Steelworks, shipyards and machine builders move plates, dies and assemblies between halls that have no common crane and no rails. They need a trackless electric transfer cart: a flat, self-propelled deck that one person on foot can steer through doorways and across the yard. Loads are set down by crane. The deck must stand level with the works' fixed loading stands. The cart works one shift in dust and crosses wet yards for short stretches. It charges from the 48 V truck chargers already on site, and is itself lifted by crane for delivery.

The maker is a steel fabricator building to order. Its cutting bed takes plates up to 3 x 1.5 m, and it has no machine that can bore a finished frame.

| Need | Target or limit |
|---|---|
| Payload | 20 t, its centre within 100 mm of the deck's middle |
| Load's footing | bearers, or four equal feet of 200 x 200 mm |
| Deck | 6 x 3 m, top at 650 mm, nothing above it under load |
| Empty mass | 8 t at most |
| Speed, loaded | 15 m/min or more, also on 4 % ramps |
| Stopping, loaded, level floor | within 300 mm |
| Turning | outermost corner within a radius of 8 m |
| Floor | concrete, up to 10 mm of twist under the wheels |
| Ground clearance | 50 mm or more |
| Work per charge | 4 h mixed, 4 kW mean draw |
| Stop function | ISO 13849-1, category 3 |
| Volume | 40 a year |
| Build cost | about 45,000 euros |

# The design

**What 20 t does to four tyres**

I allow 7 t for the cart, so 27 t or 265 kN rolls. With the driven axle 1730 mm ahead of the middle and the steered axle 1550 behind it, the payload puts 46 kN on each driven tyre and 52 on each steered one. The cart's own weight adds about 17 kN to each: 63 and 69 kN.

A load 100 mm to the rear adds 3 kN to a steered tyre, floor twist 4, and a ramp about 2. That makes 78 kN. A load 100 mm to one side adds 9 kN to a driven tyre and, with twist and ramp, brings it to about the same. I take 500 x 200 polyurethane tyres rated at 80 kN. Four equal feet put 49 kN each on the deck.

**Fitting wheels under a 650 mm deck**

| Choice | Taken | Rejected, and why |
|---|---|---|
| Steering | stub axles on kingpins | Fork and slewing ring: 650 - 12 - 500 leaves 138 mm above the tyre, and deck ribs need 90 of it |
| Uneven floor | steered axle rocks on a central pin | Four rigid wheels: a 25 mm tread cannot absorb 10 mm of twist |
| Lock | 45 degrees inside | 35 degrees: the rear corner sweeps 8.4 m |
| Drive | one gearmotor per driven wheel | One motor and a differential: a light wheel can spin |
| Energy | lead-acid cells | Lithium: lighter, but dearer, and the mass limit does not need it |

**Frame without a boring mill**

Two box beams, 280 mm wide, run the length of the cart and hold the driven wheels between their webs. At the steered wheels the inner web is left out, to give them room. If all 20 t stood on a line across the middle, the moment would be 160 kN m, or 80 per beam. With 400 mm of deck acting as top flange, that gives about 37 MPa at mid-span. The wheel wells are weaker: I estimate 61 MPa in the seat welds, and 167 with a side force of 0.4 of the wheel load. Strain gauges must confirm both.

Webs and skirts are spliced at mid-length, and the deck is five plates of 1200 x 3000, so every plate fits the cutting bed.

Each driven wheel runs between two bearing boxes that press up into inverted 45 degree V seats. The seats carry the weight, so the bolts need only hold the boxes in and clamp them against side force. Shims, nominally 2 mm, set the wheel square. The pivot lugs are bored singly and welded on a mandrel. No hole is bored in the finished frame.

**Carrying a foot above a moving wheel**

Three 20 x 90 ribs span each steered wheel. At the full 2.1 degrees of rock the tyre's outer edge rises to 538 mm, and the ribs start at 548.

The battery hatch has six 15 x 100 ribs. One rib alone under a foot sees 49 kN x (767/4 - 200/8) = 8.2 kN m, about 171 MPa.

**Driving, steering and rocking**

| Axis | Needed | Provided |
|---|---|---|
| Each driven wheel | 2.0 kN m: 2 % rolling and 4 % ramp, 15.9 kN x 0.25 m / 2 | 29 N m x 118 x 0.9 = 3.1 kN m rated, 5.0 peak |
| Steering, both wheels | about 6.4 kN m at rest, estimated | 60 kN x 220 mm = 13.2 kN m straight, 9.8 at lock |
| Rock pin | about 60 kN per bush | 60 kN / (90 x 58) = 11.5 MPa on bronze |

At 1500 rpm the cart runs at 20 m/min. The gearbox hangs on the wheel shaft, and a rubber-bushed arm takes its torque, so it carries no vehicle weight.

One 80/40 cylinder pushes one knuckle and a tie rod turns the other. Limiting the pressure to 120 bar behind the piston and 160 on the rod side gives 60 kN both ways. Check valves hold the angle.

The steered wheel stands 110 mm outboard of the stub's root. At 78 kN the 100 mm stub sees 87 MPa nominal, and an R10 fillet eases the notch. Two buffers, 590 mm out, keep the deck from leaning freely on the pin.

Two inductive switches behind the steered axle, 630 mm out, watch its top edge. With 10 mm of floor twist that edge falls 10 x 630/1880 = 3.4 mm on one side. The nuts set each switch to open at 6.7 mm, with a 20 mm plate under the opposite wheel, which leaves room for drift and play. Both are wired in series, so a broken wire bars travel too.

**Materials and processes at 40 carts**

| Pieces | Material | Process and what it asks |
|---|---|---|
| Deck, webs, skirts, ribs | S235 | laser-cut plate, welded; corners sniped to clear seams |
| Channels, conduits | S235 | sawn stock |
| Wheel seats | S355 | laser-cut, bent at R35 |
| Pivot lugs, bearing boxes | S355 | flame-cut, bored singly |
| Knuckles | S355 | turned, seats ground |
| Shafts, pins | 42CrMo4 | turned; ground, except the tie pins |
| Wheel cores, 160 a year | ductile iron | sand cast, then turned; 3 degree draft, R10 |
| Plain bushes | phosphor bronze | turned |
| Cabinet shell, doors | DC01 | 2 mm sheet, laser-cut and bent |

Tyres, rolling bearings, gearmotors, brakes, cylinder, power pack, cells and switchgear are bought.

**Battery, cables and hoses**

Twenty-four 2 V, 440 Ah cells hold 21 kWh. Using 80 % of that at 4 kW gives 4.2 h. They sit in a tray under the hatch. Charging gas leaves close under the deck, through about 275 cm2 or more of openings at each stage, to the rear lifting pockets.

Two 120 mm2 leads with a 500 A fuse run forward to a cabinet hung beneath the deck. Driving and steering draw about 310 A. Rear signals share one trunk in a conduit. Two DN8 oil hoses cross near the rock pin with slack for steering and rocking.

**Building and servicing it**

The frame is welded upside down on its deck, then painted. Complete drive units rise into their seats, followed by the steered axle, its pin and its wheels. Cabinet and hydraulics come next, the cells last.

A steered wheel comes off downwards behind the outer web, with the axle in place. The hatch weighs about 130 kg and needs a crane. The power pack comes out from below, even for a valve repair; I accept that to keep the deck whole above it.

**Check against the brief**

| Target | Verdict |
|---|---|
| 20 t, 100 mm off centre | To be tested: about 78 kN calculated on the worst tyre, 80 allowed, with the cart's mass still an estimate |
| Bearers or four feet | Not shown: one foot gives an estimated 174 MPa in the deck over the gearboxes, yield 235, but the bays beside the hatch span 475 mm against 305; work these out, rib them if they yield, then test |
| Deck 6 x 3 m at 650 mm | Met when empty; how far the tyres sink under load is to be tested. Sensor hoods make the cart 6.12 m long |
| Nothing above the deck | Met only with the hatch's 45 mm lifting eye unscrewed |
| 8 t empty | About 7 t estimated; to be weighed |
| 15 m/min, 4 % ramp | Met by calculation: 20 m/min, 2.0 of 3.1 kN m |
| Stop in 300 mm | Under 100 mm calculated, with 0.1 s brake delay; to be tested |
| 8 m turning radius | Met: 7.3 m at the rear corner |
| 10 mm floor twist | Met: the axle rocks 34 mm up or down at each wheel, and travel is barred only from about 20 mm of twist |
| 50 mm clearance | Steel parts meet it with 82 mm, at the lower kingpin nipples; hose sag to be tested |
| 4 h per charge | 4.2 h calculated with new cells; to be tested, and worked out for aged ones |
| Category 3 stop | Two-channel safety relay and stop circuits; to be validated |
| 40 a year | Not shown: no piece needs a die of its own, but shop hours per cart must be worked out |
| Build cost | Not costed, which must be done before release; lead-acid cells, plain cut plate, bought drives and no frame boring serve it |
| 48 V site chargers | Open: 24 cells suit the voltage; the buyer must confirm plug, 60 A and a charge curve for valve-regulated cells |
| Dust, wet yards | Not shown: the cabinet has seals, but motors, brakes, power pack, radio receiver, inductive switches and charging socket need a stated protection class |
| Crane lift | On vertical slings two of the four lugs would take 3.5 t each, on sloping ones more, shackles 4.75 t; sling angle, lugs and welds to be calculated |
| One person on foot | Pendant or radio; to be tried in the site's doorways |

Besides the table's open rows, two points stay open, and one limit remains. A part load of about 4 t over one steered wheel unloads the opposite driven wheel, so small loads must also be centred. A heavier one tips the deck towards it, so the two rock switches bar travel once the steered axle rocks as far as 20 mm of floor twist would ask. Up to about 5 t the buffers hold the lean below that, and the load goes unseen; the buyer must say whether part loads can always be centred, or else the driven wheels need load sensing. A deep pothole stops the cart too. If the switches open on the move, the logic controller lets the cart only creep back the way it came, at 2 m/min for 15 s, or 0.5 m; it keeps that direction in memory with the key off. If they open at a standstill, the load must be set down again. The hatch does not carry 20 t on a small patch. A side force of 0.4 of the wheel load could bring the stub's root to 167 MPa nominal and, at about 1.7 times that, its fillet to 284, against a yield of 285; that leaves no margin, so the knuckle needs a stronger weldable steel or a thicker root before release, and the side force a test.

design.py (build123d, millimetres) builds the pieces and their assembly, and ends with product, the parts list, where each made piece names the folder of its shop programs. Its other words: bodies: what moves as one, the first standing still; joins: how the copies of a body hold; joints: a tree, each at 0 in the pose drawn; stops: copies that meet at the end of a range; loops: pins that close a linkage; couples: gears, screws, belts and cables; rolls: how it runs on the floor; cables: drawn only; order: each copy with the way it comes from, and how far; show: about six seconds of the product at work; along: threaded on before the wire is fixed; bends: pressed aside as the other moves; carries: the load of its use; yearly: how many are made in a year; spec: the ratings, loads, sizes and flows of such a product; drives: what moves each axis; tools: tool points with their payload; unit: two parts of one bought reducer or screw. Part 1 of 5:

FILE: design.py
"""Trackless battery transfer cart, 20 t: 6 x 3 m deck, two driven wheels, hydraulic steering."""
import math

from build123d import *

# The cabinet end (+x) is the front; left (-y) and right are as one faces it.

SIDES = (-1, 1)

# ---------------------------------------------------------------- deck and outside
LENGTH, WIDTH, HEIGHT = 6000, 3000, 650
DECK_T = 12
DECK_PLATE = LENGTH / 5  # five plates, seams ground flush
UNDER = HEIGHT - DECK_T
HATCH_L, HATCH_W, HATCH_GAP = 1100, 800, 3
HATCH_RIB_XS, HATCH_RIB_L, HATCH_RIB_H, HATCH_RIB_T = [(k - 2.5) * 150 for k in range(6)], 730, 100, 15  # the hatch bears the full load
PLATE_T = 10  # end plates, skirts, ribs
END_X, END_W, END_LOW, END_R = 2975, 2970, 250, 80
INNER_X = END_X - PLATE_T
SKIRT_Y, SKIRT_LOW = 1470, 410  # each skirt is welded from two halves
POCKET_X, POCKET_Z, POCKET_W, POCKET_H, POCKET_BAR = 1835, 542, 95, 125, 30
DOUBLER_L, DOUBLER_H = 300, 170
LIFT_HOLE, LIFT_HOLE_IN, LIFT_HOLE_Z = 32, 38, 520  # for a 4.75 or 8.5 t shackle to RR-C-271, from the skirt's face
LAMP_Y, LAMP_Z, LAMP_SCREWS = 1350, 495, 94
HOOD_Z, HOOD_W, HOOD_H, HOOD_L, HOOD_FOOT = 580, 64, 62, 85, 22
HOOD_SCREWS = [(x, y) for x in (-45, 45) for y in (-20, 12)]
SENSOR_W, SENSOR_SIZE, SENSOR_AT = 18, 50, (-2, 52)  # its middle, below and in front of the hood's
SENSOR_SCREWS = [(SENSOR_AT[0] + k * 14, SENSOR_AT[1] + k * 18) for k in (-1, 1)]
STOP_X, STOP_Z, BEZEL, BEZEL_SCREWS, PAN, PAN_DEPTH = 2660, 538, 124, 109, 92, 50
RATING_AT, RATING_W, RATING_H, RATING_T, RATING_RIVETS = (508, 575), 156, 98, 1, (142, 84)
CHARGE_AT, CHARGE_CUT = (678, 371), (40, 80)
CHARGE_BRACKET_L, CHARGE_BRACKET_H, BRACKET_T = 90, 100, 6
CABLE_HOLE = 14  # behind lamps and sensors

# ---------------------------------------------------------------- frame
BEAM_OUT, BEAM_LOW, TAPER_X, TIP_LOW = 1200, 230, 2370, 330  # webs are spliced in the middle
BEAM_IN, WEB_T, FLANGE_T, FLANGE_UP, FLANGE_R = 920, 12, 15, 10, 30
BEAM_Y = (BEAM_OUT + BEAM_IN) / 2
BEAM_ROOM = BEAM_OUT - BEAM_IN - 2 * WEB_T
WEB_YS = (BEAM_OUT - WEB_T / 2, BEAM_IN + WEB_T / 2)
FLANGE_END = 1420  # the wheel well starts here
DIAPHRAGM_XS = (-590, 590, 1010, 1405, 2095)
OUTRIGGER_XS, OUTRIGGER_LOW = (-2450, -1200, -620, 0, 620, 1200, 2450), 430
SNIPE = 20  # corners of ribs clear the seams
CHANNEL_H, CHANNEL_B, CHANNEL_T = 200, 75, 8
CHANNEL_Z = UNDER - CHANNEL_H / 2
LEDGE = 30  # under the hatch
BAY_X, BAY_Y = HATCH_L / 2 - LEDGE, HATCH_W / 2 - LEDGE
TORQUE_CHANNEL_X = 1400
CHANNEL_XS = (-2450, -BAY_X, BAY_X, 1000, TORQUE_CHANNEL_X, 1680, 2060, 2450)  # their backs
CONDUIT_D, CONDUIT_WALL, CONDUIT_HOLE = 33.7, 3.2, 35  # 1 inch pipe
CONDUIT_REST = 0.6  # a pipe lies against the side of its holes
CONDUIT_Y, CONDUIT_Z, CONDUIT_FROM, CONDUIT_TO = 560, 590, -2095, 2535
CORNER_X, CORNER_Z, CORNER_FROM, CORNER_TO = 2890, 575, 320, 1230  # conduits through the beams

# ---------------------------------------------------------------- wheels
WHEEL_D, WHEEL_W, BAND_D, BAND_BORE, TYRE_PRESS = 500, 200, 450, 420, 0.08  # the band comes bored 0.2 under size and is drawn as stretched on
CORE_D = BAND_BORE + TYRE_PRESS
AXLE_Z = WHEEL_D / 2
RIM_W, RIM_T, RIM_LEAD, DISC_T, CAST_DRAFT, RIM_DRAFT, CAST_R = WHEEL_W, 18, 4, 32, 3, 1.1, 10  # the rim backs the whole band
DISC_HOLE, DISC_PCD, DISC_HOLES = 35, 300, 4
DRIVE_X, STEER_X, STEER_Y = 1730, -1550, 940

# ---------------------------------------------------------------- drive unit
BOX_FACE, SHIM_T, SHIM_L = 125, 2, 230  # shims of 0.5 to 4 set each wheel square and upright
SEAT_AT, SEAT_T, SEAT_R, SEAT_LEG, SEAT_W = BOX_FACE + SHIM_T, 15, 35, 180, 80  # 45 degree seat: from the axle, and down each leg; its toes pass the web's edge and are welded round it
SEAT_BOLT, NUT_WINDOW, NUT_WINDOW_R, NUT_HEADROOM = 122, 76, 12, 52  # room in the web for a spanner
GUSSET_AT, GUSSET_W, GUSSET_H = 60, 40, 110
BOX_R, BOX_W, BOX_WING, BOX_WING_T, BOX_TOP, BOX_FLAT = 100, 76, 150, 30, 150, 98
BOX_AT = 148  # from the wheel's middle
ROLLER_BORE, ROLLER_D, ROLLER_W = 80, 140, 33  # ISO 15 bearing 22216
ROLLER_SEAT, SLIP = ROLLER_BORE + 0.02, 0.02  # m6 under a ring that turns; g6 under one that stands
COVER_D, COVER_T, COVER_PCD, COVER_BOLTS, SPIGOT_L, SPIGOT_BORE = 190, 18, 165, 6, 21, 126
SEAL_SHAFT, SEAL_D, SEAL_W = 100, 120, 12  # DIN 3760
DRIVE_HUB_D, DRIVE_HUB_W, WHEEL_SEAT, WHEEL_PRESS = 160, 120, 90, 0.09
SLEEVE_L = BOX_AT - ROLLER_W / 2 - DRIVE_HUB_W / 2
LOCKNUT_M, LOCKNUT_D, LOCKNUT_H, RELIEF_D, RELIEF_W = 75, 98, 13, 72, 4  # KMK 15, to the sizes of DIN 981
NUT_AT = BOX_AT + ROLLER_W / 2
SHAFT_TIP = NUT_AT + LOCKNUT_H + 3.5
HOLLOW_BORE, HOLLOW_D, HOLLOW_L = 70, 100, 240  # the gearbox's hollow shaft
GEAR_AT = -NUT_AT - SLEEVE_L - HOLLOW_L / 2
GEAR_Y = BEAM_Y + GEAR_AT
SHAFT_TAIL = GEAR_AT - HOLLOW_L / 2 + 4
WHEEL_KEY, GEAR_KEY = (25, 14, 100, 9), (20, 12, 160, 7.5)  # DIN 6885 A: width, height, length, depth in the shaft
END_WASHER_D, END_WASHER_HOLE, END_THREAD, COVER_THREAD = 95, 20.5, 34, 21  # the bolt centres the washer
RATIO, GEAR_SIDE, GEAR_PCD, GEAR_BOSS, GEAR_NOSE = 118, 115, 180, 220, 330
TORQUE_LUG_R, TORQUE_LUG_T, TORQUE_GAP, TORQUE_SLOT = 35, 12, 76, 6  # slot and washers take up the scatter of the weldment
ARM_T, TORQUE_PIN = 15, (TORQUE_CHANNEL_X - TORQUE_LUG_R - DRIVE_X, 120)  # torque arm, from the axle
ARM_ANGLE = math.degrees(math.atan2(TORQUE_PIN[1], TORQUE_PIN[0]))
BUSH_BORE, BUSH_D, BUSH_L, BUSH_SLEEVE_L = 20, 45, 70, 62
TORQUE_BOSS_D, TORQUE_BOSS_BORE, ARM_TIP = 65, BUSH_D - 0.08, 50  # the boss grips the bush's whole sleeve
MOTOR_L, MOTOR_D, MOTOR_FLANGE, MOTOR_FLANGE_T, MOTOR_PCD, MOTOR_SPIGOT = 376, 190, 250, 16, 215, 180  # IEC B5 FF215
BRAKE_D, BRAKE_L, BRAKE_PCD = 165, 77.3, 145

# ---------------------------------------------------------------- steering
BOLSTER_AT, HEAVY_T = 520, 20  # from the steered axle
BAY_HALF = BOLSTER_AT - HEAVY_T / 2
BOLSTER_BACK = STEER_X - BOLSTER_AT - HEAVY_T / 2
HOSE_HOLE, HOSE_Z = 110, 430
HOSE_D, HOSE_BEND, HOSE_DROP_X = 16, 100, STEER_X - 420  # oil hose EN 857 2SC DN8, which bends no tighter than R85
CHEEK_Y, CHEEK_LOW, ARCH_X, ARCH_Z = 140, 330, 100, 440
STRINGER_Y, PAD_L, PAD_W, PAD_T = 500, 120, 55, 20
DECK_RIB_XS, DECK_RIB_H, HEEL_RUN = [STEER_X + k * (POCKET_X + STEER_X) for k in (-1, 0, 1)], 90, 70  # over each steered wheel; the rear rib backs the lifting lug
PIVOT_Z, PIVOT_D, LUG_T, LUG_R, LUG_TOP = 300, 90, 40, 85, 600
LUG_BORE = PIVOT_D + 0.3  # the lugs are welded on a mandrel, which holds them in line to 0.2
BOSS_D, BOSS_L, BOSS_BORE, PIVOT_BUSH_L, COLLAR_D, COLLAR_T = 150, 200, 100, 55, 130, 5
LUG_X = BOSS_L / 2 + COLLAR_T + 1
PIN_HALF, KEEPER_DEPTH, KEEPER_L, KEEPER_H, KEEPER_BOLTS = 165, 10, 130, 55, 80
KEEPER_Z = PIVOT_Z + PIVOT_D / 2 - KEEPER_DEPTH  # its lower edge
KEEPER_BOLT_Z, KEEPER_THREAD = KEEPER_Z + 33, 28
GREASE_AT, GREASE_HOLE = 75, 6  # cross holes in the pin, on its loaded underside
GROOVE_W, GROOVE_DEEP, PIN_GROOVE_L, PIN_GROOVE_ANGLE = 4, 1.2, 40, 20  # grease grooves; the pin's end inside the bushes
NIPPLE_X, PIVOT_NIPPLE_Z, THRUST_NIPPLE_Z, HOSE_END_L = STEER_X + 470, 425, 485, 30  # remote nipples, in the outer webs behind the skirts
RUN, PRESS, CLOSE_IN = 0.1, 0.09, 0.07  # play of a pin in its bush, the grip of the bush in its seat, and what its bore loses by that
KINGPIN_Y, KINGPIN_D, KING_BUSH_D = 740, 70, 80
PIVOT_PIN_D, KING_PIN_D = PIVOT_D - 0.05, KINGPIN_D - 0.03
PIVOT_BUSH_BORE, KING_BUSH_BORE = PIVOT_PIN_D + RUN + CLOSE_IN, KING_PIN_D + RUN + CLOSE_IN
STUB = STEER_Y - KINGPIN_Y
HEAD_D, HEAD_IN, HEAD_OUT, HEAD_TOP, HEAD_LOW = 200, 60, 65, 75, 68  # the knuckle's head
THRUST_D, THRUST_BORE, THRUST_H, THRUST_WASHER_T = 105, 72, 27, 8  # plain bearing: a bronze ring between hardened washers of ISO 104 bearing 81214
THRUST_RING_T, THRUST_RING_BORE, THRUST_GROOVES, THRUST_GROOVE_END = THRUST_H - 2 * THRUST_WASHER_T, KINGPIN_D + 1, 6, 47
SHROUD_D, SHROUD_WALL, SHROUD_H = 114.3, 4, THRUST_H - 1  # 4 inch pipe
LEVER_T, LEVER_ROOT = 30, 60
EYE_W, EYE_T, EYE_L, EYE_PLATE = 150, 48, 270, 50  # milled flat on the side toward the knuckle
KING_SHIM_D, KING_SHIM_T, END_FLOAT = 90, 2, 0.2  # DIN 988 rings, picked to leave this float
LEVER_Z = AXLE_Z - HEAD_LOW - LEVER_T
AXLE_LOW = LEVER_Z - END_FLOAT - KING_SHIM_T - EYE_T
AXLE_TOP = AXLE_Z + HEAD_TOP + THRUST_H + EYE_T
AXLE_FACE, AXLE_PROUD = EYE_W / 2 + HEAVY_T, 10  # the sides stand proud for fillet welds
MOUTH_DEEP, MOUTH_Z, MOUTH_HEAD, MOUTH_TOP, SIDE_R = 245, 245, 115, 55, 25  # deep for the arm, shallow for the knuckle's head
HUMP = [(0, 25), (60, 60), (160, 60), (225, AXLE_PROUD)]  # stiffens the upper eye: in from the kingpin, and above the eye
BUFFER_Y, BUFFER_D, BUFFER_H, BUFFER_SQUEEZE, BUFFER_BASE_T, BUFFER_STUD = 590, 100, 100, 5, 4, 25  # 9.5 kN each when level, 50 kN at the rock pad
BUFFER_TOP, BUFFER_SEAT_W, BUFFER_SEAT_L, BUFFER_SEAT_T = AXLE_TOP + BUFFER_H - BUFFER_SQUEEZE, 120, 150, 30
DUST_CAP_D, DUST_CAP_PCD, DUST_THREAD = 135, 108, 17
STEER_HUB_D, STEER_HUB_W, HUB_AT = 200, 160, -20  # set inboard on a short stub, so that the wheel comes off behind the outer web
HUB_BACK, HUB_FRONT = HUB_AT - STEER_HUB_W / 2, HUB_AT + STEER_HUB_W / 2
INNER_SHOULDER, HUB_BORE, HUB_RIB = 138, 126, 12  # the cups' abutments: they clear the cages, and leave each cup's back to a puller
INNER_BEARING, OUTER_BEARING = (100, 150, 32, 32, 24), (80, 140, 28.25, 26, 22)  # ISO 355 32020 X, 30216: bore, outside, width, cone, cup
INNER_CUP_AT, OUTER_CUP_AT, CUP_PRESS = HUB_BACK + 47, HUB_FRONT - 65, 0.05
HUB_SEAL_SHAFT, HUB_SEAL_D = 130, 160  # DIN 3760
STUB_R, STEP_R, SEAL_RING_L, SEAL_RING_BORE = 10, 8, 25, INNER_BEARING[0] - SLIP - 0.06  # the seal ring bridges the fillet at the stub's root
STUB_ROOT, STUB_STEP = STUB + INNER_CUP_AT - INNER_BEARING[2] - SEAL_RING_L, STUB + OUTER_CUP_AT - 10
STUB_NUT_AT = OUTER_CUP_AT + OUTER_BEARING[2]
TRACK_ARM, TRACK_ANGLE, TRACK_TIP = 260, 13.5, 35
JAW_GAP, JAW_T, JAW_REACH, SPACER_L, SPACER_W = 32, 15, 130, 60, 50  # a jaw over each track arm: the tie pin is in double shear
RAM_ARM, RAM_TIP = 220, 40
INNER_LOCK, OUTER_LOCK = 45, 35.21
STOP_L, STOP_W, STOP_ALONG = 60, 36, 165
BALL_BORE, BALL_W, ROD_END_L, ROD_END_M, TIE_D, TIE_L = 25, 31, 94, 24, 40, 1230
TIE_X = STEER_X + TRACK_ARM * math.cos(math.radians(TRACK_ANGLE))
TIE_Y = KINGPIN_Y - TRACK_ARM * math.sin(math.radians(TRACK_ANGLE))
TIE_Z = LEVER_Z + LEVER_T + BALL_W / 2
RAM_BORE, RAM_ROD, RAM_TUBE, RAM_CLOSED, RAM_STROKE, RAM_PIN = 80, 40, 95, 712, 300, 35
FORK_W, FORK_SLOT, FORK_DEEP, FORK_NECK, RAM_PORTS = 76, 36, 100, 115, (156, 510)
SWIVEL_D, SWIVEL_W, SWIVEL_BALL, SWIVEL_BALL_W, SWIVEL_PRESS, SWIVEL_SHOULDER = 55, 20, 47, 35, 0.02, 50  # ISO 12240-1 spherical plain bearing GE 35, wide inner ring
RAM_LUG_OUT, RAM_LUG_W = 115, 150
RAM_Z = LEVER_Z + LEVER_T / 2
RAM_FOOT = Vector(STEER_X - AXLE_FACE - RAM_LUG_OUT, -105, RAM_Z)
RAM_EYE = Vector(STEER_X - RAM_ARM, KINGPIN_Y, RAM_Z)
RAM_WAY, RAM_OUT = (RAM_EYE - RAM_FOOT).normalized(), (RAM_EYE - RAM_FOOT).length - RAM_CLOSED
LIMIT_Y, LIMIT_OUT, LIMIT_L = 410, 26, 70  # the nut sets each switch to trip 1.5 degrees before the stop
LIMIT_M = 18
ROCK_SWITCH_X, ROCK_SWITCH_Y, ROCK_SWITCH_Z, ROCK_SWITCH_GRIP = STEER_X - AXLE_FACE - 6, 630, 455, 44  # each sees the axle's top edge; the nut sets it to open when that falls by 6.7
ROCK_BRACKET_L, ROCK_BRACKET_H = 160, 80
PAD_EDGE = (STRINGER_Y - (CHANNEL_B - PAD_W) / 2, UNDER - CHANNEL_H - PAD_T - PIVOT_Z)
ROCK = round(math.degrees(math.atan2(PAD_EDGE[1], PAD_EDGE[0]) - math.asin((AXLE_TOP - PIVOT_Z) / math.hypot(*PAD_EDGE))), 2)
SHELF_Z, SHELF_L, SHELF_W, SHELF_RIB, SHELF_RIB_Y = 250, 280, 240, 110, 100
PACK_OUT, PACK_BOLTS = 210, 82
FILL_IN, FILL_Z, FILL_M, FILL_BRACKET_L, FILL_BRACKET_W = 50, 320, 18, 80, 70  # the oil filling coupling, just behind the rear plate's lower edge
JUNCTION_AT, JUNCTION_SCREWS, JUNCTION_THREAD = (-470, 470), 180, 12

# ---------------------------------------------------------------- battery
CELL_L, CELL_W, CELL_H, POST_H, POST_AT = 158, 175, 360, 16, 40
CELL_PITCH, ROW_PITCH = CELL_L, CELL_W  # wall to wall
CELL_XS = [(k - 2.5) * CELL_PITCH for k in range(6)]
ROW_YS = [(k - 1.5) * ROW_PITCH for k in range(4)]
TRAY_L, TRAY_W, TRAY_T, TRAY_R, TRAY_LOW, TRAY_END_X = 1000, 732, 4, 5, 130, 484
TRAY_TOP = UNDER - CHANNEL_H
TRAY_END_H = TRAY_TOP - TRAY_LOW - 4 * TRAY_T
TRAY_RIB_X, TRAY_RIB_L, TRAY_RIB_H = 160, 700, 40
BLOCK_L, BLOCK_W = len(CELL_XS) * CELL_L, len(ROW_YS) * CELL_W
SIDE_PACKER_T, END_PACKER_T = (TRAY_W - BLOCK_W) / 2 - TRAY_T, TRAY_END_X - (TRAY_T + BLOCK_L) / 2
PACKER_H = CELL_H + POST_H + 11  # just above the post bolts
PACKER_PLAY = 2  # at each edge of an end packer
TRAY_BOLT_XS, TRAY_BOLT_Y = (-420, -140, 140, 420), 400
POST_Z = TRAY_LOW + TRAY_T + CELL_H + POST_H
END_POST = CELL_XS[-1] + POST_AT
LINK_W, LINK_T, FUSE_H, LUG_REACH, LUG_AXIS = 30, 4, 20, 50, 10
FUSE_HOLE, FUSE_SLEEVE_T = 13, 3  # the sleeve keeps the bolt from bridging the fuse
BOOT_W, BOOT_L, BOOT_TOP, BOOT_WALL = 42, 66, 25, 3
# Charging gas leaves close under the deck: through stringers, cross channel, front bolster and steer webs to the rear lifting pockets.
# Each wall has 275 cm2 or more; EN 62485-3 asks 245 for these valve-regulated cells.
GAS_VENT, VENT_Z, VENT_SLOT, SLOT_Z = 50, UNDER - 40, (130, 60), UNDER - 45
STRINGER_VENTS = [((k - 3.5) * 120, VENT_Z - CHANNEL_Z) for k in range(8)]
CHANNEL_VENTS = [(s * y, VENT_Z - CHANNEL_Z) for s in SIDES for y in (45, 135, 225, 315, 480, 650, 740)]
BOLSTER_VENTS = [(s * y, SLOT_Z) for s in SIDES for y in (665, 835)]
WEB_VENTS = [(POCKET_X + k * 130, SLOT_Z) for k in SIDES]
RIB_VENT, RIB_VENTS = 30, [(y, UNDER - 30) for y in (680, 780, 880, 980, 1080)]  # the gas passes under the deck ribs; these empty the bays between them
CELL_COVER_L, CELL_COVER_W, CELL_COVER_T = 1030, 730, 3
LEAD_ROOM = (138, 225)
LEAD_YS, LEAD_Z, GROMMET_HOLE = (ROW_YS[-1] - 50, ROW_YS[-1]), POST_Z + FUSE_H + LUG_AXIS, 30

# ---------------------------------------------------------------- cabinet
CAB_X, CAB_W, CAB_H, CAB_Z, CAB_GAP = 2980, 810, 320, 358, 3
CAB_D, SHEET, SHEET_R, FRAME_T = 320, 2, 2, 5  # the open doors bear on the frame
CAB_BACK, CAB_TOP = CAB_X - CAB_D, CAB_Z + CAB_H / 2
OPENING_W, OPENING_H, DOOR_GAP, DOOR_H, DOOR_D = 760, 276, 4, 268, 20
DOOR_W = OPENING_W / 2 - 1.5 * DOOR_GAP
DOOR_Y = (DOOR_W + DOOR_GAP) / 2
HINGE_IN, HINGE_DEEP, HINGE_WASHER, HINGE_PLAY = 20, 13, DOOR_GAP, 0.5  # concealed pins
DOOR_SEAL_T, DOOR_SEAL_W = 5.5, 6  # sponge strip round each door, squeezed into the gap
HINGE_Y, HINGE_X = DOOR_Y + DOOR_W / 2 - HINGE_IN, CAB_X - HINGE_DEEP
DOOR_SWING = round(2 * math.degrees(math.atan((HINGE_IN + DOOR_GAP) / HINGE_DEEP)), 1)
RAIL_W, RAIL_T, RAIL_AT = 50, 5, DOOR_H / 2 + HINGE_WASHER
POST_W, POST_T, POST_FOOT, POST_SCREW = 40, 4, 30, 20  # between the doors; its oversize holes set the latch
POST_X = CAB_X - DOOR_D - SHEET
LIP_W, LIP_H, LIP_Y = 30, 240, -2  # on the left door, behind the right one
BUTTON_HOLE, GAUGE_HOLE = 22.5, 52.5  # IEC 60947-5-1 22 mm fittings; 2 1/16 inch gauge
STOP_AT, KEY_AT, BUZZER_AT = [(-276 + 89 * k, 376) for k in range(3)]
SOCKET_AT, GAUGE_AT, SELECTOR_AT = [(-232 + 89 * k, 318) for k in range(3)]
LOCK_AT, LOCK_L, LOCK_W, LOCK_DROP = (43, 380), 95, 28, 30
HANGER_H, HANGER_B, HANGER_L, HANGER_Y = UNDER - CAB_TOP, 50, 300, 385
HANGER_X = CAB_BACK + HANGER_L / 2
HANGER_BOLT_XS, HANGER_BOLT_Y = (2790, 2900), 356
ACCESS_X, ACCESS_L, ACCESS_W, ACCESS_LAP = 2845, 110, 600, 20  # service opening in the floor
ACCESS_SCREWS = [(i * (ACCESS_L + ACCESS_LAP) / 2, j * 280) for i in SIDES for j in (-1, 0, 1)]
RECEIVER_X, RECEIVER_SCREWS = 2755, 160
PANEL_W, PANEL_H, PANEL_T, STANDOFF, PANEL_SCREWS = 740, 250, 5, 20, (700, 230)
PANEL_X = CAB_BACK + SHEET + STANDOFF + PANEL_T
# Gear on the mounting plate: its places (y, z) and its screw holes
CONTROLLER = ([(-311, CAB_Z), (311, CAB_Z)], [(x, y) for x in (-47, 47) for y in (-90, 90)])
BATTERY_POLE, CHARGE_POLE = 22.5, 17.5  # from a two-pole connector's middle
SOCKET_SCREWS = [(0, -26), (0, -55)]  # behind its mouth
SOCKET_BRACKET = ([(205, 397)], [(-28, -18), (28, -18)])  # at the battery socket's mouth, which looks down
SOCKET_UP, SOCKET_BRACKET_W, SOCKET_BRACKET_T, SOCKET_BRACKET_YS = 85, 80, 5, (-30, 8, 80)  # it holds the plug out in front of its neighbours
FUSE_BLOCK = ([(24, 462)], [(-37, 0), (37, 0)])
BREAKER = ([(105, 365)], [(-26, -74), (26, 74)])
CONTACTOR = ([(20, 375)], [(-25, -54), (25, 54)])
TRACTION_FUSES = ([(20, 258)], [(-49, 0), (49, 0)])
MINUS_BAR = ([(-130, 250)], [(-77, 0), (77, 0)])
TERMINALS = ([(-135, 455)], [(-107, 0), (107, 0)])
CONTROL_Z = 350  # 30 or more above and below this row, for ferrules and bends
PLC = ([(-171, CONTROL_Z)], [(-73, 0), (73, 0)])
SAFETY_RELAY = ([(-77, CONTROL_Z)], [(0, -49), (0, 49)])
CONTROL_BREAKER = ([(-42, CONTROL_Z)], [(0, -48), (0, 48)])
TERMINAL_H, TERMINAL_DEEP, SAFETY_DEEP, BREAKER_DEEP, CONTACTOR_DEEP, BUS_DEEP, BUS_PITCH = 56, 48, 121, 85, 100, 30, 28
SOCKET_T, SOCKET_L = 33, 83
POLE_X = PANEL_X + SOCKET_UP + SOCKET_T / 2
# Gear on the side walls, low enough for the mounting plate to pass: its place (side, x, z) and its screw holes
WALL_Y = CAB_W / 2 - SHEET
CONVERTER = ((-1, 2840, 456), [(-45, 0), (45, 0)])
PRECHARGE_RELAY = ((1, 2885, 280), [(0, -30), (0, 30)])
PRECHARGE_RESISTOR = ((1, 2815, 280), [(0, -33), (0, 33)])
CONVERTER_DEEP, RELAY_DEEP, RESISTOR_DEEP = 32, 26, 16
BOARD_AT, BOARD_L, BOARD_W, BOARD_R, BOARD_T, BOARD_UP = (-1, 2835, 280), 200, 90, 2, 1.6, 10
RELAY_XS, HEADER_H = [24 * k - 84 for k in range(6)], 12  # on the relay board
SUPPLY_HEADER, COMMAND_HEADER, LOAD_HEADER = (93, 0), (-24, 38), (-24, -38)  # upright, for keyed plugs of 2, 7 and 12 poles
BOARD_HOLES = [(x, y) for x in (-95, 20, 95) for y in (-40, 40)]
# Cable glands: thread, and place in the roof (x, y) or in a side wall (side, x, z)
SIGNAL_GLANDS = [(16, PANEL_X + 17, -228 + 26 * k) for k in range(7)]
ROOF_GLANDS = SIGNAL_GLANDS + [(25, PANEL_X + 17, -43)] + [(32, POLE_X, SOCKET_BRACKET[0][0][0] + s * BATTERY_POLE) for s in SIDES]
PUMP_X, CHARGE_X, TRACTION_X, PILOT_X, PILOT_Z = 2828, 2885, 2855, 2920, 437
WALL_GLANDS = [(25, 1, x, FUSE_BLOCK[0][0][1]) for x in (PUMP_X, CHARGE_X)] + [(40, s, TRACTION_X, 380) for s in SIDES] + [(16, 1, PILOT_X, PILOT_Z)]
GLAND_SIZES = {16: (19, 24, 8), 25: (30, 30, 18), 32: (36, 34, 21), 40: (46, 42, 28)}  # across flats, height, thickest cable
GLAND_PLAY = 0.5

PITCH = {3: 0.5, 4: 0.7, 5: 0.8, 6: 1, 8: 1.25, 10: 1.5, 12: 1.75, 16: 2, 20: 2.5}
CLEAR = {3: 3.2, 4: 4.5, 5: 5.5, 8: 9, 10: 11, 12: 13.5, 16: 17.5, 20: 22}
HEXAGON = {5: (8, 3.5, 4.7), 8: (13, 5.3, 6.8), 10: (16, 6.4, 8.4), 12: (18, 7.5, 10.8), 16: (24, 10, 14.8), 20: (30, 12.5, 18), 24: (36, 15, 21.5)}  # across flats, head, nut
UP, DOWN = (Align.CENTER, Align.CENTER, Align.MIN), (Align.CENTER, Align.CENTER, Align.MAX)
FLIP, HALF_TURN = Rot(180, 0, 0), Rot(0, 0, 180)
ENDS = (HALF_TURN, Rot(0, 0, 0))  # rear, front


# ================================================================ helpers
def place(origin, z=(0, 0, 1), x=(1, 0, 0)):
    return Location(Plane(origin, x_dir=x, z_dir=z))


def across(x, t=0, y=0, z=0):
    """A plate of thickness t that stands across the cart, centred on x."""
    return place((x - t / 2, y, z), (1, 0, 0), (0, 1, 0))


def along(y, t=0, x=0, z=0):
    """A plate of thickness t that stands along the cart, centred on y."""
    return place((x, y + t / 2, z), (0, -1, 0))


def polar(r, angle):
    return r * math.cos(math.radians(angle)), r * math.sin(math.radians(angle))


def ring_of(pcd, count, start=0):
    return [polar(pcd / 2, start + 360 * k / count) for k in range(count)]


def corners(w, h):
    return [(i * w / 2, j * h / 2) for i in SIDES for j in SIDES]


def on_leg(side, out, down):
    """A point of the 45 degree seat: out from the axle, square to a leg, and down along that leg."""
    return side * (out + down) / math.sqrt(2), (out - down) / math.sqrt(2)


def half_section(*points):
    """The outline (radius, height) of a turned piece."""
    with BuildSketch(Plane.XZ) as section:
        Polygon(*points, align=None)
    return section.sketch


def steps(*lengths, lead=1):
    """The outline of a stepped shaft from (diameter, from, to), with a lead-in on each outer corner."""
    points = []
    for k, (d, low, high) in enumerate(lengths):
        first, last = k == 0 or lengths[k - 1][0] < d, k == len(lengths) - 1 or lengths[k + 1][0] < d
        points += [(d / 2 - lead, low), (d / 2, low + lead)] if first else [(d / 2, low)]
        points += [(d / 2, high - lead), (d / 2 - lead, high)] if last else [(d / 2, high)]
    return half_section((0, lengths[0][1]), *points, (0, lengths[-1][2]))


def bore_section(d, low, high, lead=1):
    """The outline of a through bore with a lead-in at both mouths."""
    return half_section((0, low), (d / 2 + lead, low), (d / 2, low + lead), (d / 2, high - lead), (d / 2 + lead, high), (0, high))


def bent_section(path, t, r, plane):
    """The section of a bent sheet: path is one of its faces, with sharp corners; the metal lies on its left."""
    points = [Vector(p) for p in path]
    lefts = [Vector(a.Y - b.Y, b.X - a.X).normalized() for a, b in zip(points, points[1:])]
    other = [p + (a + b) * t / (1 + a.dot(b)) for p, a, b in zip(points, lefts[:1] + lefts, lefts + lefts[-1:])]
    with BuildSketch(plane) as section:
        Polygon(*points, *other[::-1], align=None)
        for p, q, a, b in zip(points[1:], other[1:], lefts, lefts[1:]):
            for corner, radius in zip((q, p) if a.cross(b).Z > 0 else (p, q), (r, r + t)):
                fillet(section.vertices().sort_by_distance(corner)[0], radius)
    return section.sketch


def lever_outline(root, tip, length, angle):
    """Two circles, at the origin and at length, joined by their tangents."""
    lean = 90 - math.degrees(math.asin((root - tip) / length))
    end = Vector(polar(length, angle))
    with BuildSketch() as outline:
        Circle(root)
        with Locations(end):
            Circle(tip)
        Polygon(polar(root, angle - lean), end + polar(tip, angle - lean), end + polar(tip, angle + lean), polar(root, angle + lean), align=None)
    return outline.sketch


def tapped(d, depth, pitch=None):
    """Blind tapped holes at the current places, drilled three pitches deeper."""
    pitch = pitch or PITCH[d]
    Cylinder(d / 2, depth, align=DOWN, mode=Mode.SUBTRACT)
    Cylinder(round(d - pitch, 1) / 2, depth + 3 * pitch, align=DOWN, mode=Mode.SUBTRACT)


def holes(d, points):
    """Round holes in the current sketch."""
    with Locations(*points):
        Circle(d / 2, mode=Mode.SUBTRACT)


def flat_bar(length, width, t):
    with BuildPart() as bar:
        with BuildSketch():
            Rectangle(length, width)
        extrude(amount=t)
    return bar.part


def channel(h, b, length):
    """Rolled channel along x, its back on z = 0."""
    with BuildPart() as bar:
        with BuildSketch(Plane.YZ):
            Rectangle(h, b, align=(Align.CENTER, Align.MIN))
            with Locations((0, CHANNEL_T)):
                Rectangle(h - 2 * CHANNEL_T, b, align=(Align.CENTER, Align.MIN), mode=Mode.SUBTRACT)
        extrude(amount=length / 2, both=True)
    return bar.part


def tube(d, bore, length):
    with BuildPart() as pipe:
        with BuildSketch():
            Circle(d / 2)
            Circle(bore / 2, mode=Mode.SUBTRACT)
        extrude(amount=length)
    return pipe.part


def pan(w, h, depth):
    """Sheet with four flanges folded down from its face on z = 0. The corners close to 0.5 and are welded shut; the beads are not drawn"""
    corner = SHEET + SHEET_R + 1
    with BuildPart() as folded:
        for plane, span, run in ((Plane.XZ, w, h), (Plane.YZ, h, w)):
            path = [(span / 2, -depth), (span / 2, 0), (-span / 2, 0), (-span / 2, -depth)]
            extrude(bent_section(path, SHEET, SHEET_R, plane), amount=run / 2 - corner, both=True)
        with Locations(*[(0, k * (h - SHEET) / 2, -depth) for k in SIDES]):
            Box(w, SHEET, depth - corner, align=UP)
        with Locations(*[(k * (w - SHEET) / 2, 0, -depth) for k in SIDES]):
            Box(SHEET, h - 2 * (SHEET + 0.5), depth - corner, align=UP)
    return folded.part


# ================================================================ deck and outside
def make_deck_plate():
    return flat_bar(DECK_PLATE, WIDTH, DECK_T)


def make_middle_deck_plate():
    with BuildPart() as plate:
        with BuildSketch():
            Rectangle(DECK_PLATE, WIDTH)
            RectangleRounded(HATCH_L, HATCH_W, 6, mode=Mode.SUBTRACT)
        extrude(amount=DECK_T)
    return plate.part


def make_hatch():
    with BuildPart() as hatch:
        with BuildSketch():
            RectangleRounded(HATCH_L - 2 * HATCH_GAP, HATCH_W - 2 * HATCH_GAP, 5)
            holes(10, [(0, 0)])
        extrude(amount=DECK_T)
    return hatch.part


def stiffener(length, height, t):
    with BuildPart() as bar:
        with BuildSketch() as outline:
            Rectangle(length, height, align=(Align.CENTER, Align.MAX))
            chamfer(outline.vertices().group_by(Axis.Y)[0], SNIPE)
        extrude(amount=t)
    return bar.part


def make_hatch_rib():
    return stiffener(HATCH_RIB_L, HATCH_RIB_H, HATCH_RIB_T)


LAMP_HOLES = [(s * LAMP_Y, LAMP_Z + k * LAMP_SCREWS / 2) for s in SIDES for k in SIDES]
HOOD_HOLES = [(x, HOOD_Z + y) for x, y in HOOD_SCREWS]
RIVET_HOLES = [(RATING_AT[0] + x, RATING_AT[1] + y) for x, y in corners(*RATING_RIVETS)]
SENSOR_Y = HOOD_W / 2 - SHEET - SENSOR_W / 2
SENSOR_Z = HOOD_Z + SENSOR_AT[0]


def make_rear_plate():
    with BuildPart() as plate:
        with BuildSketch() as outline:
            with Locations((0, UNDER)):
                Rectangle(END_W, UNDER - END_LOW, align=(Align.CENTER, Align.MAX))
            fillet(outline.vertices().group_by(Axis.Y)[0], END_R)
            holes(CABLE_HOLE, [(-LAMP_Y, LAMP_Z), (LAMP_Y, LAMP_Z), (SENSOR_Y, SENSOR_Z)])
            holes(4, LAMP_HOLES)
            holes(5, HOOD_HOLES)
        extrude(amount=PLATE_T)
    return plate.part


def make_front_plate():
    with BuildPart() as plate:
        add(make_rear_plate())
        with BuildSketch():
            with Locations((0, CAB_TOP + CAB_GAP)):
                RectangleRounded(CAB_W + 2 * CAB_GAP, CAB_H, 3, align=(Align.CENTER, Align.MAX))
            with Locations(CHARGE_AT):
                RectangleRounded(*CHARGE_CUT, 3)
            with Locations(*RIVET_HOLES):
                Circle(3.1 / 2)
        extrude(amount=PLATE_T, mode=Mode.SUBTRACT)
    return plate.part


POCKET_L = 2 * POCKET_W + POCKET_BAR  # the lifting lug's nose parts it in two
BEZEL_HOLES = corners(BEZEL_SCREWS, BEZEL_SCREWS)


def make_skirt():
    with BuildPart() as skirt:
        with BuildSketch():
            with Locations((0, SKIRT_LOW)):
                Rectangle(INNER_X, UNDER - SKIRT_LOW, align=Align.MIN)
            with Locations((POCKET_X, POCKET_Z)):
                RectangleRounded(POCKET_L, POCKET_H, 5, mode=Mode.SUBTRACT)
        extrude(amount=PLATE_T)
    return skirt.part


def make_stop_skirt():
    with BuildPart() as skirt:
        add(make_skirt())
        with BuildSketch(), Locations((STOP_X, STOP_Z)):
            RectangleRounded(PAN + 6, PAN + 6, 8)
            with Locations(*BEZEL_HOLES):
                Circle(5 / 2)
        extrude(amount=PLATE_T, mode=Mode.SUBTRACT)
    return skirt.part


def make_pocket_doubler():
    with BuildPart() as doubler:
        with BuildSketch():
            RectangleRounded(DOUBLER_L, DOUBLER_H, 15)
            RectangleRounded(POCKET_L, POCKET_H, 5, mode=Mode.SUBTRACT)
        extrude(amount=PLATE_T)
    return doubler.part


LIFT_AT = (SKIRT_Y - LIFT_HOLE_IN - BEAM_OUT, LIFT_HOLE_Z)


def make_lifting_lug():
    """Its nose stands in the skirt's window, flush with the outside; the shackle straddles it."""
    face, low, high = SKIRT_Y - BEAM_OUT, POCKET_Z - POCKET_H / 2 + 1, POCKET_Z + POCKET_H / 2
    shoulder = face - 2 * PLATE_T
    with BuildPart() as lug:
        with BuildSketch():
            Polygon((0, SKIRT_LOW), (shoulder, POCKET_Z - DOUBLER_H / 2), (shoulder, low), (face, low), (face, high), (shoulder, high), (shoulder, UNDER),
                    (SNIPE, UNDER), (0, UNDER - SNIPE), align=None)
            holes(LIFT_HOLE, [LIFT_AT])
        extrude(amount=POCKET_BAR)
    return lug.part


def make_sensor_hood():
    w, h, bend = HOOD_W / 2, HOOD_H / 2, SHEET + SHEET_R
    with BuildPart() as hood:
        extrude(bent_section([(w, -h), (w, h), (-w, h), (-w, -h)], SHEET, SHEET_R, Plane.XY.offset(bend + 2)), amount=HOOD_L - bend - 2)
        foot = bent_section([(w - SHEET, 3 * bend), (w - SHEET, 0), (w + HOOD_FOOT, 0)], SHEET, SHEET_R, Plane.XZ.offset(h))
        feet = extrude(foot, amount=HOOD_H - bend - 2, dir=(0, 1, 0))
        mirror(feet, Plane.YZ)
        with Locations(*HOOD_SCREWS):
            Hole(CLEAR[5] / 2, 2 * SHEET)
        with Locations(Plane.YZ.offset(w)), Locations(*SENSOR_SCREWS):
            Hole(CLEAR[4] / 2, 2 * SHEET)
    return hood.part


def make_stop_bezel():
    with BuildPart() as bezel:
        with BuildSketch():
            RectangleRounded(BEZEL, BEZEL, 3)
            RectangleRounded(PAN - 2 * SHEET, PAN - 2 * SHEET, 3, mode=Mode.SUBTRACT)
            holes(CLEAR[5], BEZEL_HOLES)
        extrude(amount=SHEET)
    return bezel.part


def make_stop_pan():
    with BuildPart() as recess:
        add(pan(PAN, PAN, PAN_DEPTH))
        Hole(BUTTON_HOLE / 2)
    return recess.part


def make_rating_plate():
    with BuildPart() as plate:
        with BuildSketch():
            RectangleRounded(RATING_W, RATING_H, 3)
            holes(3.1, corners(*RATING_RIVETS))
        extrude(amount=RATING_T)
    return plate.part


CHARGE_FACE = END_X - 2  # the connector's mouth
CHARGE_HOLES = [(CHARGE_FACE + y - INNER_X, 0) for _, y in SOCKET_SCREWS]


def make_charge_bracket():
    with BuildPart() as bracket:
        with BuildSketch() as outline:
            Rectangle(CHARGE_BRACKET_L, CHARGE_BRACKET_H, align=(Align.MAX, Align.CENTER))
            chamfer(outline.vertices().group_by(Axis.X)[0], SNIPE)
            holes(5, CHARGE_HOLES)
        extrude(amount=BRACKET_T)
    return bracket.part


# ================================================================ frame
def web(start):
    """A main beam's web from start to the end plate."""
    with BuildPart() as plate:
        with BuildSketch():
            Polygon((start, BEAM_LOW), (TAPER_X, BEAM_LOW), (INNER_X, TIP_LOW), (INNER_X, UNDER), (start, UNDER), align=None)
            holes(CONDUIT_HOLE, [(CORNER_X, CORNER_Z)])
        extrude(amount=WEB_T)
    return plate.part


NIPPLE_HOLES = [(-NIPPLE_X, z) for z in (PIVOT_NIPPLE_Z, THRUST_NIPPLE_Z)]


def make_steer_web():
    with BuildPart() as plate:
        add(web(0))
        with BuildSketch(), Locations(*WEB_VENTS):
            SlotOverall(*VENT_SLOT)
        extrude(amount=WEB_T, mode=Mode.SUBTRACT)
        with Locations(*NIPPLE_HOLES):
            Hole(10 / 2)
    return plate.part


def make_tail_web():
    return web(-BOLSTER_BACK)


def make_drive_web():
    back = SEAT_AT + SEAT_T
    with BuildPart() as plate:
        add(web(0))
        with BuildSketch(Plane.XY.shift_origin((DRIVE_X, AXLE_Z))) as notch:
            Polygon(on_leg(1, back, 2 * SEAT_LEG), on_leg(1, back, -back), on_leg(-1, back, 2 * SEAT_LEG), align=None)
            fillet(notch.vertices().sort_by(Axis.Y)[-1], SEAT_R + SEAT_T)
            with Locations(*[on_leg(s, back + NUT_HEADROOM - NUT_WINDOW / 2, SEAT_BOLT) for s in SIDES]):
                RectangleRounded(NUT_WINDOW, NUT_WINDOW, NUT_WINDOW_R, rotation=45)
        extrude(amount=WEB_T, mode=Mode.SUBTRACT)
    return plate.part


def make_inner_web():
    return flat_bar(-STEER_X - BOLSTER_AT - HEAVY_T / 2, UNDER - BEAM_LOW, WEB_T)


FLANGE_START = STEER_X + BOLSTER_AT + HEAVY_T / 2
FLANGE_Z = BEAM_LOW + FLANGE_UP


def make_beam_flange():
    return flat_bar(FLANGE_END - FLANGE_START, BEAM_ROOM, FLANGE_T)


def make_tail_flange():
    path = [(-BOLSTER_BACK - TAPER_X, 0), (0, 0), (INNER_X - TAPER_X, TIP_LOW - BEAM_LOW)]
    with BuildPart() as flange:
        extrude(bent_section(path, FLANGE_T, FLANGE_R, Plane.XZ), amount=BEAM_ROOM / 2, both=True)
    return flange.part


def make_diaphragm():
    with BuildPart() as plate:
        with BuildSketch() as outline:
            Rectangle(BEAM_ROOM, UNDER - FLANGE_Z - FLANGE_T, align=(Align.CENTER, Align.MAX))
            chamfer(outline.vertices(), SNIPE)
        extrude(amount=PLATE_T)
    return plate.part


def make_outrigger():
    with BuildPart() as rib:
        with BuildSketch() as outline:
            Rectangle(SKIRT_Y - PLATE_T - BEAM_OUT, UNDER - OUTRIGGER_LOW, align=(Align.CENTER, Align.MAX))
            chamfer(outline.vertices().group_by(Axis.Y)[-1], SNIPE)
        extrude(amount=PLATE_T)
    return rib.part


CHANNEL_CONDUITS = [(s * CONDUIT_Y, CONDUIT_Z - CHANNEL_Z) for s in SIDES]
CHANNEL_LEADS = [(y, LEAD_Z - CHANNEL_Z) for y in LEAD_YS]


def make_cross_channel():
    with BuildPart() as bar:
        add(channel(CHANNEL_H, CHANNEL_B, 2 * BEAM_IN))
        with Locations(*CHANNEL_CONDUITS):
            Hole(CONDUIT_HOLE / 2, 2 * CHANNEL_T)
        with Locations(*CHANNEL_LEADS):
            Hole(GROMMET_HOLE / 2, 2 * CHANNEL_T)
        with Locations(*CHANNEL_VENTS):
            Hole(GAS_VENT / 2, 2 * CHANNEL_T)
    return bar.part


def make_battery_stringer():
    with BuildPart() as bar:
        add(channel(CHANNEL_H, CHANNEL_B, 2 * BAY_X))
        with Locations(Plane.XZ.offset(CHANNEL_H / 2)), Locations(*[(x, TRAY_BOLT_Y - BAY_Y) for x in TRAY_BOLT_XS]):
            Hole(CLEAR[12] / 2, 2 * CHANNEL_T)
        with Locations(*STRINGER_VENTS):
            Hole(GAS_VENT / 2, 2 * CHANNEL_T)
    return bar.part


def make_steer_stringer():
    return channel(CHANNEL_H, CHANNEL_B, 2 * BAY_HALF)


HANGER_HOLES = [x - HANGER_X for x in HANGER_BOLT_XS]
RECEIVER_HOLES = [(RECEIVER_X - HANGER_X + k * RECEIVER_SCREWS / 2, 0) for k in SIDES]
HANGER_Z = UNDER - HANGER_H / 2


def hanger(side):
    """Channel between deck and cabinet, its back facing outward; the left one also carries the radio receiver."""
    with BuildPart() as bar:
        add(channel(HANGER_H, HANGER_B, HANGER_L))
        with Locations((CORNER_X - HANGER_X, side * (CORNER_Z - HANGER_Z))):
            Hole(CONDUIT_HOLE / 2, 2 * CHANNEL_T)
        with Locations(Plane.XZ.offset(side * HANGER_H / 2)), Locations(*[(x, HANGER_Y - HANGER_BOLT_Y) for x in HANGER_HOLES]):
            Hole(8 / 2, 2 * CHANNEL_T)
        if side < 0:
            with Locations(*RECEIVER_HOLES):
                Hole(5 / 2, 2 * CHANNEL_T)
    return bar.part


def make_left_hanger():
    return hanger(-1)


def make_right_hanger():
    return hanger(1)


def make_long_conduit():
    return tube(CONDUIT_D, CONDUIT_D - 2 * CONDUIT_WALL, CONDUIT_TO - CONDUIT_FROM)


def make_corner_conduit():
    return tube(CONDUIT_D, CONDUIT_D - 2 * CONDUIT_WALL, CORNER_TO - CORNER_FROM)


def bolster():
    with BuildPart() as plate:
        with BuildSketch() as outline:
            with Locations((0, UNDER)):
                Rectangle(2 * (BEAM_OUT - WEB_T), UNDER - BEAM_LOW, align=(Align.CENTER, Align.MAX))
            chamfer(outline.vertices().group_by(Axis.Y)[-1], SNIPE)
            holes(CONDUIT_HOLE, [(s * CONDUIT_Y, CONDUIT_Z) for s in SIDES])
        extrude(amount=HEAVY_T)
    return plate.part


def make_front_bolster():
    with BuildPart() as plate:
        add(bolster())
        with BuildSketch(), Locations(*BOLSTER_VENTS):
            SlotOverall(*VENT_SLOT)
        extrude(amount=HEAVY_T, mode=Mode.SUBTRACT)
    return plate.part


JUNCTION_HOLES = [(JUNCTION_AT[0] + k * JUNCTION_SCREWS / 2, JUNCTION_AT[1]) for k in SIDES]


def make_rear_bolster():
    with BuildPart() as plate:
        add(bolster())
        with Locations((0, HOSE_Z)):
            Hole(HOSE_HOLE / 2)
        with Locations(*[(s * ROCK_SWITCH_Y, ROCK_SWITCH_Z) for s in SIDES]):  # leads of the rock switches
            Hole(LIMIT_M / 2)
        with Locations(FLIP), Locations(*[(y, -z) for y, z in JUNCTION_HOLES]):
            tapped(5, JUNCTION_THREAD)
    return plate.part


def make_pivot_cheek():
    with BuildPart() as plate:
        with BuildSketch() as outline:
            with Locations((0, UNDER)):
                Rectangle(2 * BAY_HALF, UNDER - CHEEK_LOW, align=(Align.CENTER, Align.MAX))
            chamfer(outline.vertices().group_by(Axis.Y)[-1], SNIPE)
            with Locations((0, ARCH_Z)):
                RectangleRounded(2 * ARCH_X, ARCH_Z, 20, align=(Align.CENTER, Align.MAX), mode=Mode.SUBTRACT)
        extrude(amount=HEAVY_T)
    return plate.part


LUG_CLAMPS, LUG_CLAMP_HOLE = [(s * 105, y) for s in SIDES for y in (50, 240)], 6.6  # hold it for boring

KEEPER_HOLES = [(k * KEEPER_BOLTS / 2, KEEPER_BOLT_Z - PIVOT_Z) for k in SIDES]


def lug_outline():
    with BuildSketch() as outline:
        top, shoulder = LUG_TOP - PIVOT_Z, CHEEK_LOW - PIVOT_Z
        Polygon((-CHEEK_Y, top), (-CHEEK_Y, shoulder), (-LUG_R * 0.7, -LUG_R), (LUG_R * 0.7, -LUG_R), (CHEEK_Y, shoulder), (CHEEK_Y, top), align=None)
        fillet(outline.vertices().group_by(Axis.Y)[0], 50)
    return outline.sketch


def make_pivot_lug():
    with BuildPart() as lug:
        extrude(lug_outline(), amount=LUG_T)
        Hole(LUG_BORE / 2)
        with Locations(*LUG_CLAMPS):
            Hole(LUG_CLAMP_HOLE / 2)
        with Locations((0, 0, LUG_T)):
            Cone(LUG_BORE / 2, LUG_BORE / 2 + 1, 1, align=DOWN, mode=Mode.SUBTRACT)
            with Locations(*KEEPER_HOLES):
                tapped(12, KEEPER_THREAD)
    return lug.part


def make_rock_pad():
    return flat_bar(PAD_L, PAD_W, PAD_T)


def make_deck_rib():
    """From the stringer to the outer web, clear of the rocking wheel; the middle one's heel backs the buffer seat."""
    outer, low, heel_y, heel_z = BEAM_OUT - WEB_T, UNDER - DECK_RIB_H, STRINGER_Y + BUFFER_SEAT_L, BUFFER_TOP + BUFFER_SEAT_T
    with BuildPart() as rib:
        with BuildSketch() as outline:
            Polygon((STRINGER_Y, heel_z), (heel_y, heel_z), (heel_y + HEEL_RUN, low), (outer, low), (outer, UNDER), (STRINGER_Y, UNDER), align=None)
            chamfer(outline.vertices().group_by(Axis.Y)[-1], SNIPE)
            holes(CONDUIT_HOLE, [(CONDUIT_Y, CONDUIT_Z)])
            holes(RIB_VENT, RIB_VENTS)
        extrude(amount=HEAVY_T)
    return rib.part


def make_buffer_seat():
    with BuildPart() as seat:
        with BuildSketch():
            with Locations((0, STRINGER_Y - BUFFER_Y)):
                Rectangle(BUFFER_SEAT_W, BUFFER_SEAT_L, align=(Align.CENTER, Align.MIN))
            holes(12, [(0, 0)])
        extrude(amount=BUFFER_SEAT_T)
    return seat.part


def make_filling_bracket():
    with BuildPart() as bracket:
        with BuildSketch() as outline:
            with Locations((-FILL_IN, 0)):
                Rectangle(FILL_BRACKET_L, FILL_BRACKET_W, align=(Align.MIN, Align.CENTER))
            chamfer(outline.vertices().group_by(Axis.X)[-1], SNIPE)
            holes(FILL_M + GLAND_PLAY, [(0, 0)])
        extrude(amount=BRACKET_T)
    return bracket.part


def make_rock_bracket():
    """Stands out from the steer stringer and holds a rock switch."""
    with BuildPart() as bracket:
        with BuildSketch() as outline:
            Rectangle(ROCK_BRACKET_L, ROCK_BRACKET_H, align=(Align.MIN, Align.CENTER))
            chamfer(outline.vertices().group_by(Axis.X)[-1], SNIPE)
            holes(LIMIT_M, [(ROCK_SWITCH_Y - STRINGER_Y, 0)])
        extrude(amount=PLATE_T)
    return bracket.part


def make_wheel_seat():
    path = [on_leg(-1, SEAT_AT, SEAT_LEG), on_leg(1, SEAT_AT, -SEAT_AT), on_leg(1, SEAT_AT, SEAT_LEG)]
    with BuildPart() as seat:
        extrude(bent_section(path, SEAT_T, SEAT_R, Plane.XY), amount=SEAT_W / 2, both=True)
        with Locations(*[seat_bolt(s, SEAT_AT) for s in SIDES]):
            Hole(CLEAR[20] / 2, 2 * SEAT_T)
    return seat.part


def make_seat_shim():
    with BuildPart() as shim:
        with BuildSketch():
            with Locations((BOX_WING - SEAT_BOLT, 0)):
                RectangleRounded(SHIM_L, BOX_W, 3, align=(Align.MAX, Align.CENTER))
            holes(CLEAR[20], [(0, 0)])
        extrude(amount=SHIM_T)
    return shim.part


def seat_bolt(side, out):
    """On a seat bolt's axis, looking up and out."""
    return place(on_leg(side, out, SEAT_BOLT), on_leg(side, 1, 0), on_leg(side, 0, 1))


def triangle(w, h):
    """A gusset with its square corner sniped."""
    with BuildPart() as gusset:
        with BuildSketch():
            Polygon((10, 0), (w, 0), (w, 10), (10, h), (0, h), (0, 10), align=None)
        extrude(amount=PLATE_T / 2, both=True)
    return gusset.part


def make_seat_gusset():
    return triangle(GUSSET_W, GUSSET_H)


def make_shelf_gusset():
    return triangle(SHELF_RIB, SHELF_RIB)


def make_pack_shelf():
    with BuildPart() as shelf:
        with BuildSketch() as outline:
            Rectangle(SHELF_L, SHELF_W, align=(Align.MAX, Align.CENTER))
            chamfer(outline.vertices().group_by(Axis.X)[0], 2 * SNIPE)
            holes(CLEAR[10], [(k * PACK_BOLTS / 2 - PACK_OUT, 0) for k in SIDES])
        extrude(amount=PLATE_T)
    return shelf.part


def make_torque_lug():
    with BuildPart() as lug:
        with BuildSketch():
            Circle(TORQUE_LUG_R)
            Rectangle(2 * TORQUE_LUG_R, UNDER - AXLE_Z - TORQUE_PIN[1], align=(Align.CENTER, Align.MIN))
            SlotCenterToCenter(TORQUE_SLOT, CLEAR[BUSH_BORE], rotation=ARM_ANGLE, mode=Mode.SUBTRACT)
        extrude(amount=TORQUE_LUG_T)
    return lug.part


# ================================================================ wheels and drive
def wheel_section(hub_d, hub_w, hub_at, stock=0):
    """Half the cast section of a wheel core; stock lies on the faces that are turned."""
    slope, rim, inside = math.tan(math.radians(CAST_DRAFT)), CORE_D / 2 + stock, CORE_D / 2 - RIM_T
    face, disc = RIM_W / 2 + stock, DISC_T / 2
    lower, upper = ([(inside + stock * slope, face), (inside - slope * (RIM_W / 2 - disc), disc), (hub_d / 2 + slope * (hub - disc), disc),
                     (hub_d / 2 - stock * slope, hub + stock), (0, hub + stock)] for hub in (hub_w / 2 - hub_at, hub_w / 2 + hub_at))
    crown = [(rim + face * math.tan(math.radians(RIM_DRAFT)), 0)] if stock else []
    with BuildSketch(Plane.XZ) as section:
        Polygon((rim, -face), *crown, (rim, face), *upper, *[(r, -z) for r, z in lower[::-1]], align=None)
        fillet([v for v in section.vertices() if abs(abs(v.Y) - disc) < 0.01], CAST_R)
    return section.sketch


DISC_RING = ring_of(DISC_PCD, DISC_HOLES, -20)


def wheel_core(hub_d, hub_w, hub_at=0):
    rim, face = CORE_D / 2, RIM_W / 2
    with BuildPart() as core:
        revolve(wheel_section(hub_d, hub_w, hub_at), Axis.Z)
        lead = half_section((rim, face - RIM_LEAD), (rim - 1, face), (rim + 1, face), (rim + 1, face - RIM_LEAD))
        revolve(lead, Axis.Z, mode=Mode.SUBTRACT)  # leads the tyre on
        revolve(half_section((rim - 1, -face), (rim + 1, -face), (rim + 1, 2 - face)), Axis.Z, mode=Mode.SUBTRACT)
        with Locations(*DISC_RING):
            Hole(DISC_HOLE / 2)
    return core.part


def hub_keyway(d, key):
    """How far the keyway in a hub reaches from the axis."""
    return d / 2 - key[3] + key[1] + 0.4
